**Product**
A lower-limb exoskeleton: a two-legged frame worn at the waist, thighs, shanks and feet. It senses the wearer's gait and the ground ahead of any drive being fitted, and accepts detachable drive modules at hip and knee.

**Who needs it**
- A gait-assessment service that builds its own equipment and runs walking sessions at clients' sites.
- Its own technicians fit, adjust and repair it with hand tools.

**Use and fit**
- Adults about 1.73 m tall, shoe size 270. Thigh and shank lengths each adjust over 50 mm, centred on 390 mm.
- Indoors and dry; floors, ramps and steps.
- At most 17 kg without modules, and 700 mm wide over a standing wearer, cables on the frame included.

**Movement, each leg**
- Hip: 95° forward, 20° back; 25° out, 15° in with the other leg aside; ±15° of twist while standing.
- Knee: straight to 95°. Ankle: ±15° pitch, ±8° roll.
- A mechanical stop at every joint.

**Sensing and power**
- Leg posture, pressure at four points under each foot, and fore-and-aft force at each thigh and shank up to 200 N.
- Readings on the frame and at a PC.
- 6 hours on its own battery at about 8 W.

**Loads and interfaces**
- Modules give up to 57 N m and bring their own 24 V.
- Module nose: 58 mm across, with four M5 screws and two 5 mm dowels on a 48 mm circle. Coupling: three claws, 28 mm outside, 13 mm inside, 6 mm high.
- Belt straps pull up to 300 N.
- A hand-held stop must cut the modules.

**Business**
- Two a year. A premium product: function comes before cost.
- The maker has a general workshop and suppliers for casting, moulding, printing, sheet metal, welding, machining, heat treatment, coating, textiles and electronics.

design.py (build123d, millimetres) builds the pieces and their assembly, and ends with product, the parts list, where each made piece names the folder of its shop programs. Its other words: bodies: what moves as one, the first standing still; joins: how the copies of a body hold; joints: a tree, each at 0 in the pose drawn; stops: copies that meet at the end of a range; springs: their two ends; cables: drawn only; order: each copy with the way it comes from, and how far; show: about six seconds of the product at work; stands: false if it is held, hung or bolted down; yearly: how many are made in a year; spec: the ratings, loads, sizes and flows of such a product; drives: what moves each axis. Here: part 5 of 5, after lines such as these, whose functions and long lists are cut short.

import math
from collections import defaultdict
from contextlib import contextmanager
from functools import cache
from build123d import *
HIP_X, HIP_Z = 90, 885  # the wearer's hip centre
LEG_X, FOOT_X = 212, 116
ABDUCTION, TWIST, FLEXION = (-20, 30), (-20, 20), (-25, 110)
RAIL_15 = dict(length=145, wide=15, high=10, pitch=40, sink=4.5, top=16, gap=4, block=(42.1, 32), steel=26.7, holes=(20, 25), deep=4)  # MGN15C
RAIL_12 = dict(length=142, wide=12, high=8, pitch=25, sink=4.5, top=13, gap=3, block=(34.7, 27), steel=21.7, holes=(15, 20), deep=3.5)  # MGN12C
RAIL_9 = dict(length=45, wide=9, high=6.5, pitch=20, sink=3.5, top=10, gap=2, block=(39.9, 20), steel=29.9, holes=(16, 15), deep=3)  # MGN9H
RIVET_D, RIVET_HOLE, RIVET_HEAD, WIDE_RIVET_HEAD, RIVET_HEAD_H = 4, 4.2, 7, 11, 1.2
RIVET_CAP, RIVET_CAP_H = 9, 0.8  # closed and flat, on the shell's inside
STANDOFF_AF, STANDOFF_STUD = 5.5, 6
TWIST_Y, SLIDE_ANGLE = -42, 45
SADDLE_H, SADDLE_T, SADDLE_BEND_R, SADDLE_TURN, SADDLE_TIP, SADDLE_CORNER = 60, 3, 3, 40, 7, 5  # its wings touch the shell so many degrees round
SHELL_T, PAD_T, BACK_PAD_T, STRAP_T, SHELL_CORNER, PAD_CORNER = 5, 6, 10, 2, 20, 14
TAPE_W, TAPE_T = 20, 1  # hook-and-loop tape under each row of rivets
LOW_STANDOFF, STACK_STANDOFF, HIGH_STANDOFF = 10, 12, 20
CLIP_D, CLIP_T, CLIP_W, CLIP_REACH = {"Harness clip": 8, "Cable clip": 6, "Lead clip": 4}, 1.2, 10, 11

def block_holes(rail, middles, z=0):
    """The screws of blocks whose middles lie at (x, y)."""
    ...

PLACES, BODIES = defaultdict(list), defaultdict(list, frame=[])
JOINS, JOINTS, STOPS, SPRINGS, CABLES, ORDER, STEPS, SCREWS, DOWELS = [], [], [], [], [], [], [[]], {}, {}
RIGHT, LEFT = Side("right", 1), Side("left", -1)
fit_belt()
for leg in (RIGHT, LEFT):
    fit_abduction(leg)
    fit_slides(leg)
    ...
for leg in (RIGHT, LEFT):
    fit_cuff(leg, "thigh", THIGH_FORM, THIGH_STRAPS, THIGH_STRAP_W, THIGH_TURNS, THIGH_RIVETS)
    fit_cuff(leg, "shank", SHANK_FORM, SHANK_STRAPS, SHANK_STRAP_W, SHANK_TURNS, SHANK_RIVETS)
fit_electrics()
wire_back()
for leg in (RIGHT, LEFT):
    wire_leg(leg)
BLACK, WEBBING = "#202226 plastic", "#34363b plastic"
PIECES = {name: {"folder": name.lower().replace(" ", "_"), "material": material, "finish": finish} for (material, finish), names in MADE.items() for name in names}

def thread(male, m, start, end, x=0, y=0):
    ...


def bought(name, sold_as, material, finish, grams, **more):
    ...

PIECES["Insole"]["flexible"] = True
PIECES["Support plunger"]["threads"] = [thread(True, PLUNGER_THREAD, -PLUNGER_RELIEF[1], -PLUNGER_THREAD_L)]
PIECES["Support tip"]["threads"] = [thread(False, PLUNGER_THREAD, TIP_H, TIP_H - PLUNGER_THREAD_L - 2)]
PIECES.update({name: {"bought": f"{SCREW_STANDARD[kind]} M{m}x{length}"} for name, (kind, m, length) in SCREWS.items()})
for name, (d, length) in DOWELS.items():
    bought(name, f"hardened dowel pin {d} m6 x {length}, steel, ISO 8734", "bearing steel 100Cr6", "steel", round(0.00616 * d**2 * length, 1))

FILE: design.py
PIECES["Washer"], PIECES["Small washer"] = {"bought": "ISO7089 M6"}, {"bought": "ISO7089 M4"}
bought("Lock washer", "spring lock washer M6, DIN 7980, square section, 6.1 x 9.9 x 1.6", "spring steel", "zinc steel", 0.6)
bought("Pivot shim", "shim ring 15 x 21 x 0.5, steel, DIN 988", "steel", "steel", 0.7)
bought("Pivot bush", "flanged composite bush 15 x 17 x 9, flange 23, PTFE-lined, ISO 3547, 250 MPa static", "steel", "steel", 4.8)
for ring, share in (("outer", 0.7), ("inner", 0.3)):
    bought(f"Shaft bearing {ring}", "flanged ball bearing F6902ZZ, 15 x 28 x 7, 2.25 kN static", "bearing steel 100Cr6", "steel", round(19 * share, 1))
for rail, kind, rating, per_mm, grams in ((RAIL_15, "MGN15C", "5.59 kN and 45 N m of roll", 1.06, 59), (RAIL_12, "MGN12C", "3.92 kN and 25 N m of roll", 0.65, 34), (RAIL_9, "MGN9H", "4.02 kN and 18 N m of yaw", 0.38, 26)):
    bought(f"Rail {rail['wide']}", f"miniature profile rail MGNR{rail['wide']}, {rail['length']} long, hardened and ground", "stainless steel 420", "steel", round(per_mm * rail["length"], 1))
    bought(f"Rail block {rail['wide']}", f"recirculating ball guide block {kind}, {rating} static", "stainless steel 420", "steel", grams,
           threads=[thread(False, 3, rail["top"], rail["top"] - rail["deep"], p.X, p.Y) for p in block_holes(rail, [(0, 0)])])
bought("Support bush", "wrapped composite bush 8 x 10 x 12", "steel", "steel", 2.5)
for name, grip, head in (("Pad", TAPE_T, RIVET_HEAD), ("Loop", STRAP_T, RIVET_HEAD), ("Saddle", SADDLE_T, RIVET_HEAD), ("Strap", 2 * STRAP_T, WIDE_RIVET_HEAD)):
    bought(f"{name} rivet", f"two-part cap rivet 4 mm, steel, head {head}, flat cap {RIVET_CAP}, grips {SHELL_T + grip}", "zinc steel", "zinc steel", round(0.4 + 0.1 * grip + 0.06 * head, 1), set=True)
for name in ("Waist", "Thigh rear", "Thigh front", "Shank rear", "Shank front"):
    bought(f"{name} tape", "hook-and-loop tape, 20 wide, its loop half self-adhesive", "fabric", BLACK, 0.8)
for height in (LOW_STANDOFF, STACK_STANDOFF, HIGH_STANDOFF):
    bought(f"Standoff {height}", f"brass board pillar M3, {height} high, with a stud", "brass", "brass", round(0.22 * height, 1), threads=[thread(True, 3, -0.75, -STANDOFF_STUD), thread(False, 3, height, height - STANDOFF_STUD)])
for name, d in CLIP_D.items():
    bought(name, f"nylon P-clip {d} mm, 10 wide, M4, black", "pa6", "black plastic", 0.6, flexible=True)
bought("Waist strap", "hook-and-loop webbing strap, 50 wide", "fabric", WEBBING, 22)
for hand in ("Right", "Left"):
    bought(f"{hand} shoe", f"leather shoe, {hand.lower()}, size 270", "leather", "black rubber", 450)
    for level in ("upper", "lower"):
        bought(f"{hand} {level} thigh strap", "hook-and-loop webbing strap, 38 wide", "fabric", WEBBING, 14)
        bought(f"{hand} {level} shank strap", "hook-and-loop webbing strap, 25 wide", "fabric", WEBBING, 8)
bought("Thigh loop", "riveted strap loop for 38 webbing, nylon", "pa6", BLACK, 2)
bought("Shank loop", "riveted strap loop for 25 webbing, nylon", "pa6", BLACK, 1.5)
bought("Instep strap", "ratchet buckle with its toothed strap, 22 wide", "TPU", BLACK, 14)
bought("Instep buckle", "ratchet buckle with its toothed strap, 22 wide", "aluminium", "aluminium", 16)
bought("Battery band", "hook-and-loop band, 16 wide", "fabric", "#23284a plastic", 3)
bought("Ankle band", "hook-and-loop band, 16 wide", "fabric", BLACK, 1.5)
bought("Insole film", "film force sensor FlexiForce A401", "PET", "#c9c6a8 plastic", 0.4, flexible=True)
bought("Cuff film", "film force sensor FlexiForce A301", "PET", "#c9c6a8 plastic", 0.2, flexible=True)
bought("Encoder case", "absolute encoder AMT203, 12 bit, SPI, 5 V, 8 mm sleeve", "PC", BLACK, 14)
bought("Encoder hub", "absolute encoder AMT203, 12 bit, SPI, 5 V, 8 mm sleeve", "PC", "#8a8d92 plastic", 2)
bought("Thigh attitude sensor", "attitude sensor in a case, UART, 5 V 60 mA", "ABS", "white plastic", 12)
bought("Heel attitude sensor", "attitude sensor in a case, UART, 5 V 60 mA", "ABS", "#d9a24a plastic", 12)
bought("Back attitude sensor", "attitude sensor 3DM-GX4-25, RS-232, 5 V 110 mA", "aluminium", "#d4552a paint", 16.5)
bought("Controller", "controller board STM32F429, 180 MHz, 5 V 150 mA", "FR4", "#2f7d45 plastic", 45)
for name, finish, grams in (("board", "#e8953a plastic", 25), ("bezel", BLACK, 30), ("screen", "#a9b4ba plastic", 15)):
    bought(f"Display {name}", "TFT display module, 4 inch, 5 V 250 mA", "FR4", finish, grams)
bought("Regulator", "DC-DC converter, 9 to 18 V in, 5 V 5 A out, in a finned case", "aluminium", "black paint", 85)
bought("Battery pack", "lithium-polymer pack 11.1 V 2600 mAh with protection and balancing board and thermistor", "PVC", "#2a4d9b plastic", 195)
bought("Pack pad", "self-adhesive soft foam tape, 12 wide and 6 thick", "foam", "black rubber", 0.3)
bought("Charge plug", "XT60 plug, 30 A", "pa6", "#f2d24a plastic", 4)
bought("Supply plug", "T-plug, two poles, 25 A", "pa6", "#f08a3c plastic", 4)
bought("Module plug", "latched crimp plug, 4 poles, 3 A", "pa6", "white plastic", 2)
bought("Supply coupler", "latched wire-to-wire connector, 2 poles, 3 A, mated", "pa6", "white plastic", 2)
bought("Ankle coupler", "latched wire-to-wire connector, 6 poles, 1 A, mated", "pa6", "#4fb3ad plastic", 2)
bought("Pack coupler", "latched wire-to-wire connector, 4 poles, 3 A, mated", "pa6", "#3f6fc4 plastic", 2)
bought("USB plug", "USB-A plug, moulded on its lead", "PVC", BLACK, 8)
bought("Switch case", "hand-held emergency stop switch, latching, 2 NC, 24 V 5 A", "ABS", BLACK, 28)
bought("Switch button", "hand-held emergency stop switch, latching, 2 NC, 24 V 5 A", "ABS", "#c0281e plastic", 2)


def stride(swing, stance, lifted):
    pose = {"flexion": 70, "knee": 80, "pitch": 12} if lifted else {"flexion": 26, "knee": 6, "pitch": 8}
    trail = {"flexion": 0, "knee": 0, "pitch": 0} if lifted else {"flexion": -8, "knee": 28, "pitch": -12}
    return {**{swing.own(k): v for k, v in pose.items()}, **{stance.own(k): v for k, v in trail.items()}}


def twisted(angle):
    """The pivot and both slides, as they stand when the leg turns by angle about the wearer's hip centre."""
    out, turn, slant = LEG_X - HIP_X, math.radians(angle), math.radians(SLIDE_ANGLE)
    first = (out - out * math.cos(turn) - TWIST_Y * math.sin(turn)) / math.cos(turn - slant)
    second = TWIST_Y + (out + first * math.cos(slant)) * math.sin(turn) - (TWIST_Y + first * math.sin(slant)) * math.cos(turn)
    return {"twist": angle, "first slide": round(first, 1), "second slide": round(second, 1)}


def both_legs(pose):
    return {leg.own(name): value for leg in (RIGHT, LEFT) for name, value in pose.items()}


SIDE_STEP = {"abduction": 18, "roll": 8, "flexion": 12, "knee": 20, "pitch": 0, **twisted(TWIST[0])}
product = {
    "name": "Lower-limb exoskeleton",
    "yearly": 2,
    "pieces": PIECES,
    "bodies": dict(BODIES),
    "joins": JOINS,
    "joints": JOINTS,
    # Every axis is passive. A hip or knee module, which brings its own 24 V, goes on two dowels and four M5 in the outer plate, and its claws
    # meet the shaft's; its torque, 57 N m at the peak, returns through the dowelled plates, the profile rails and the plain pivots.
    "drives": [],
    "stops": STOPS,
    "springs": SPRINGS,
    # Rails: two packs of 11.1 V, each through a 3 A fuse and a diode on the power board, then through the 6 A main switch and the first contact of the
    # hand-held stop switch to the regulator; 5 V, 1.5 A from the regulator to the carrier board, and from there through resettable fuses: 0.75 A to each
    # leg's supply lead, 1.1 A to the two controllers, the display (by way of the second controller) and the back attitude sensor, and 0.2 A to the
    # carrier's own chips. A Schottky diode in each controller's feed keeps its USB from feeding the 5 V rail.
    # Stop loop: 11.1 V, 0.5 A from behind the first contact, through a resettable fuse and the second contact, by the pack sense lead to the carrier,
    # and on to pole 1 of each module plug. It holds in the contactor in each module's 24 V, so either contact, or a pulled plug, cuts the drives.
    # CAN runs left shank, left thigh, carrier, right thigh, right shank; a switch on each shank slave ends it with 120 ohms.
    # A TVS array lies beside every CAN socket, on the slaves and on the carrier.
    # A thigh slave reads its attitude sensor and its cuff's amplifier; a shank slave reads the knee encoder, the heel attitude sensor and the
    # amplifiers of its cuff and the insole. No motor is fitted: a second CAN bus for the modules ends in a free plug behind each thigh.
    "cables": CABLES,
    "order": ORDER + STEPS[0],
    "show": [
        {"move": stride(RIGHT, LEFT, True), "seconds": 1},
        {"move": stride(RIGHT, LEFT, False), "seconds": 0.8},
        {"move": stride(LEFT, RIGHT, True), "seconds": 1},
        {"move": stride(LEFT, RIGHT, False), "seconds": 0.8},
        {"move": both_legs(SIDE_STEP), "seconds": 1},
        {"move": both_legs(twisted(TWIST[1])), "seconds": 0.8},
        {"move": both_legs(dict.fromkeys(SIDE_STEP, 0)), "seconds": 0.8},
    ],
    "stands": False,  # it is worn: belt and cuffs hold it upright
    "spec": {
        "grams": 13400,
        "volts": 11.1, "watts": 8, "run_hours": 6,
        "loads": [{"joint": "right thigh sensor", "newtons": 200}],
    },
}
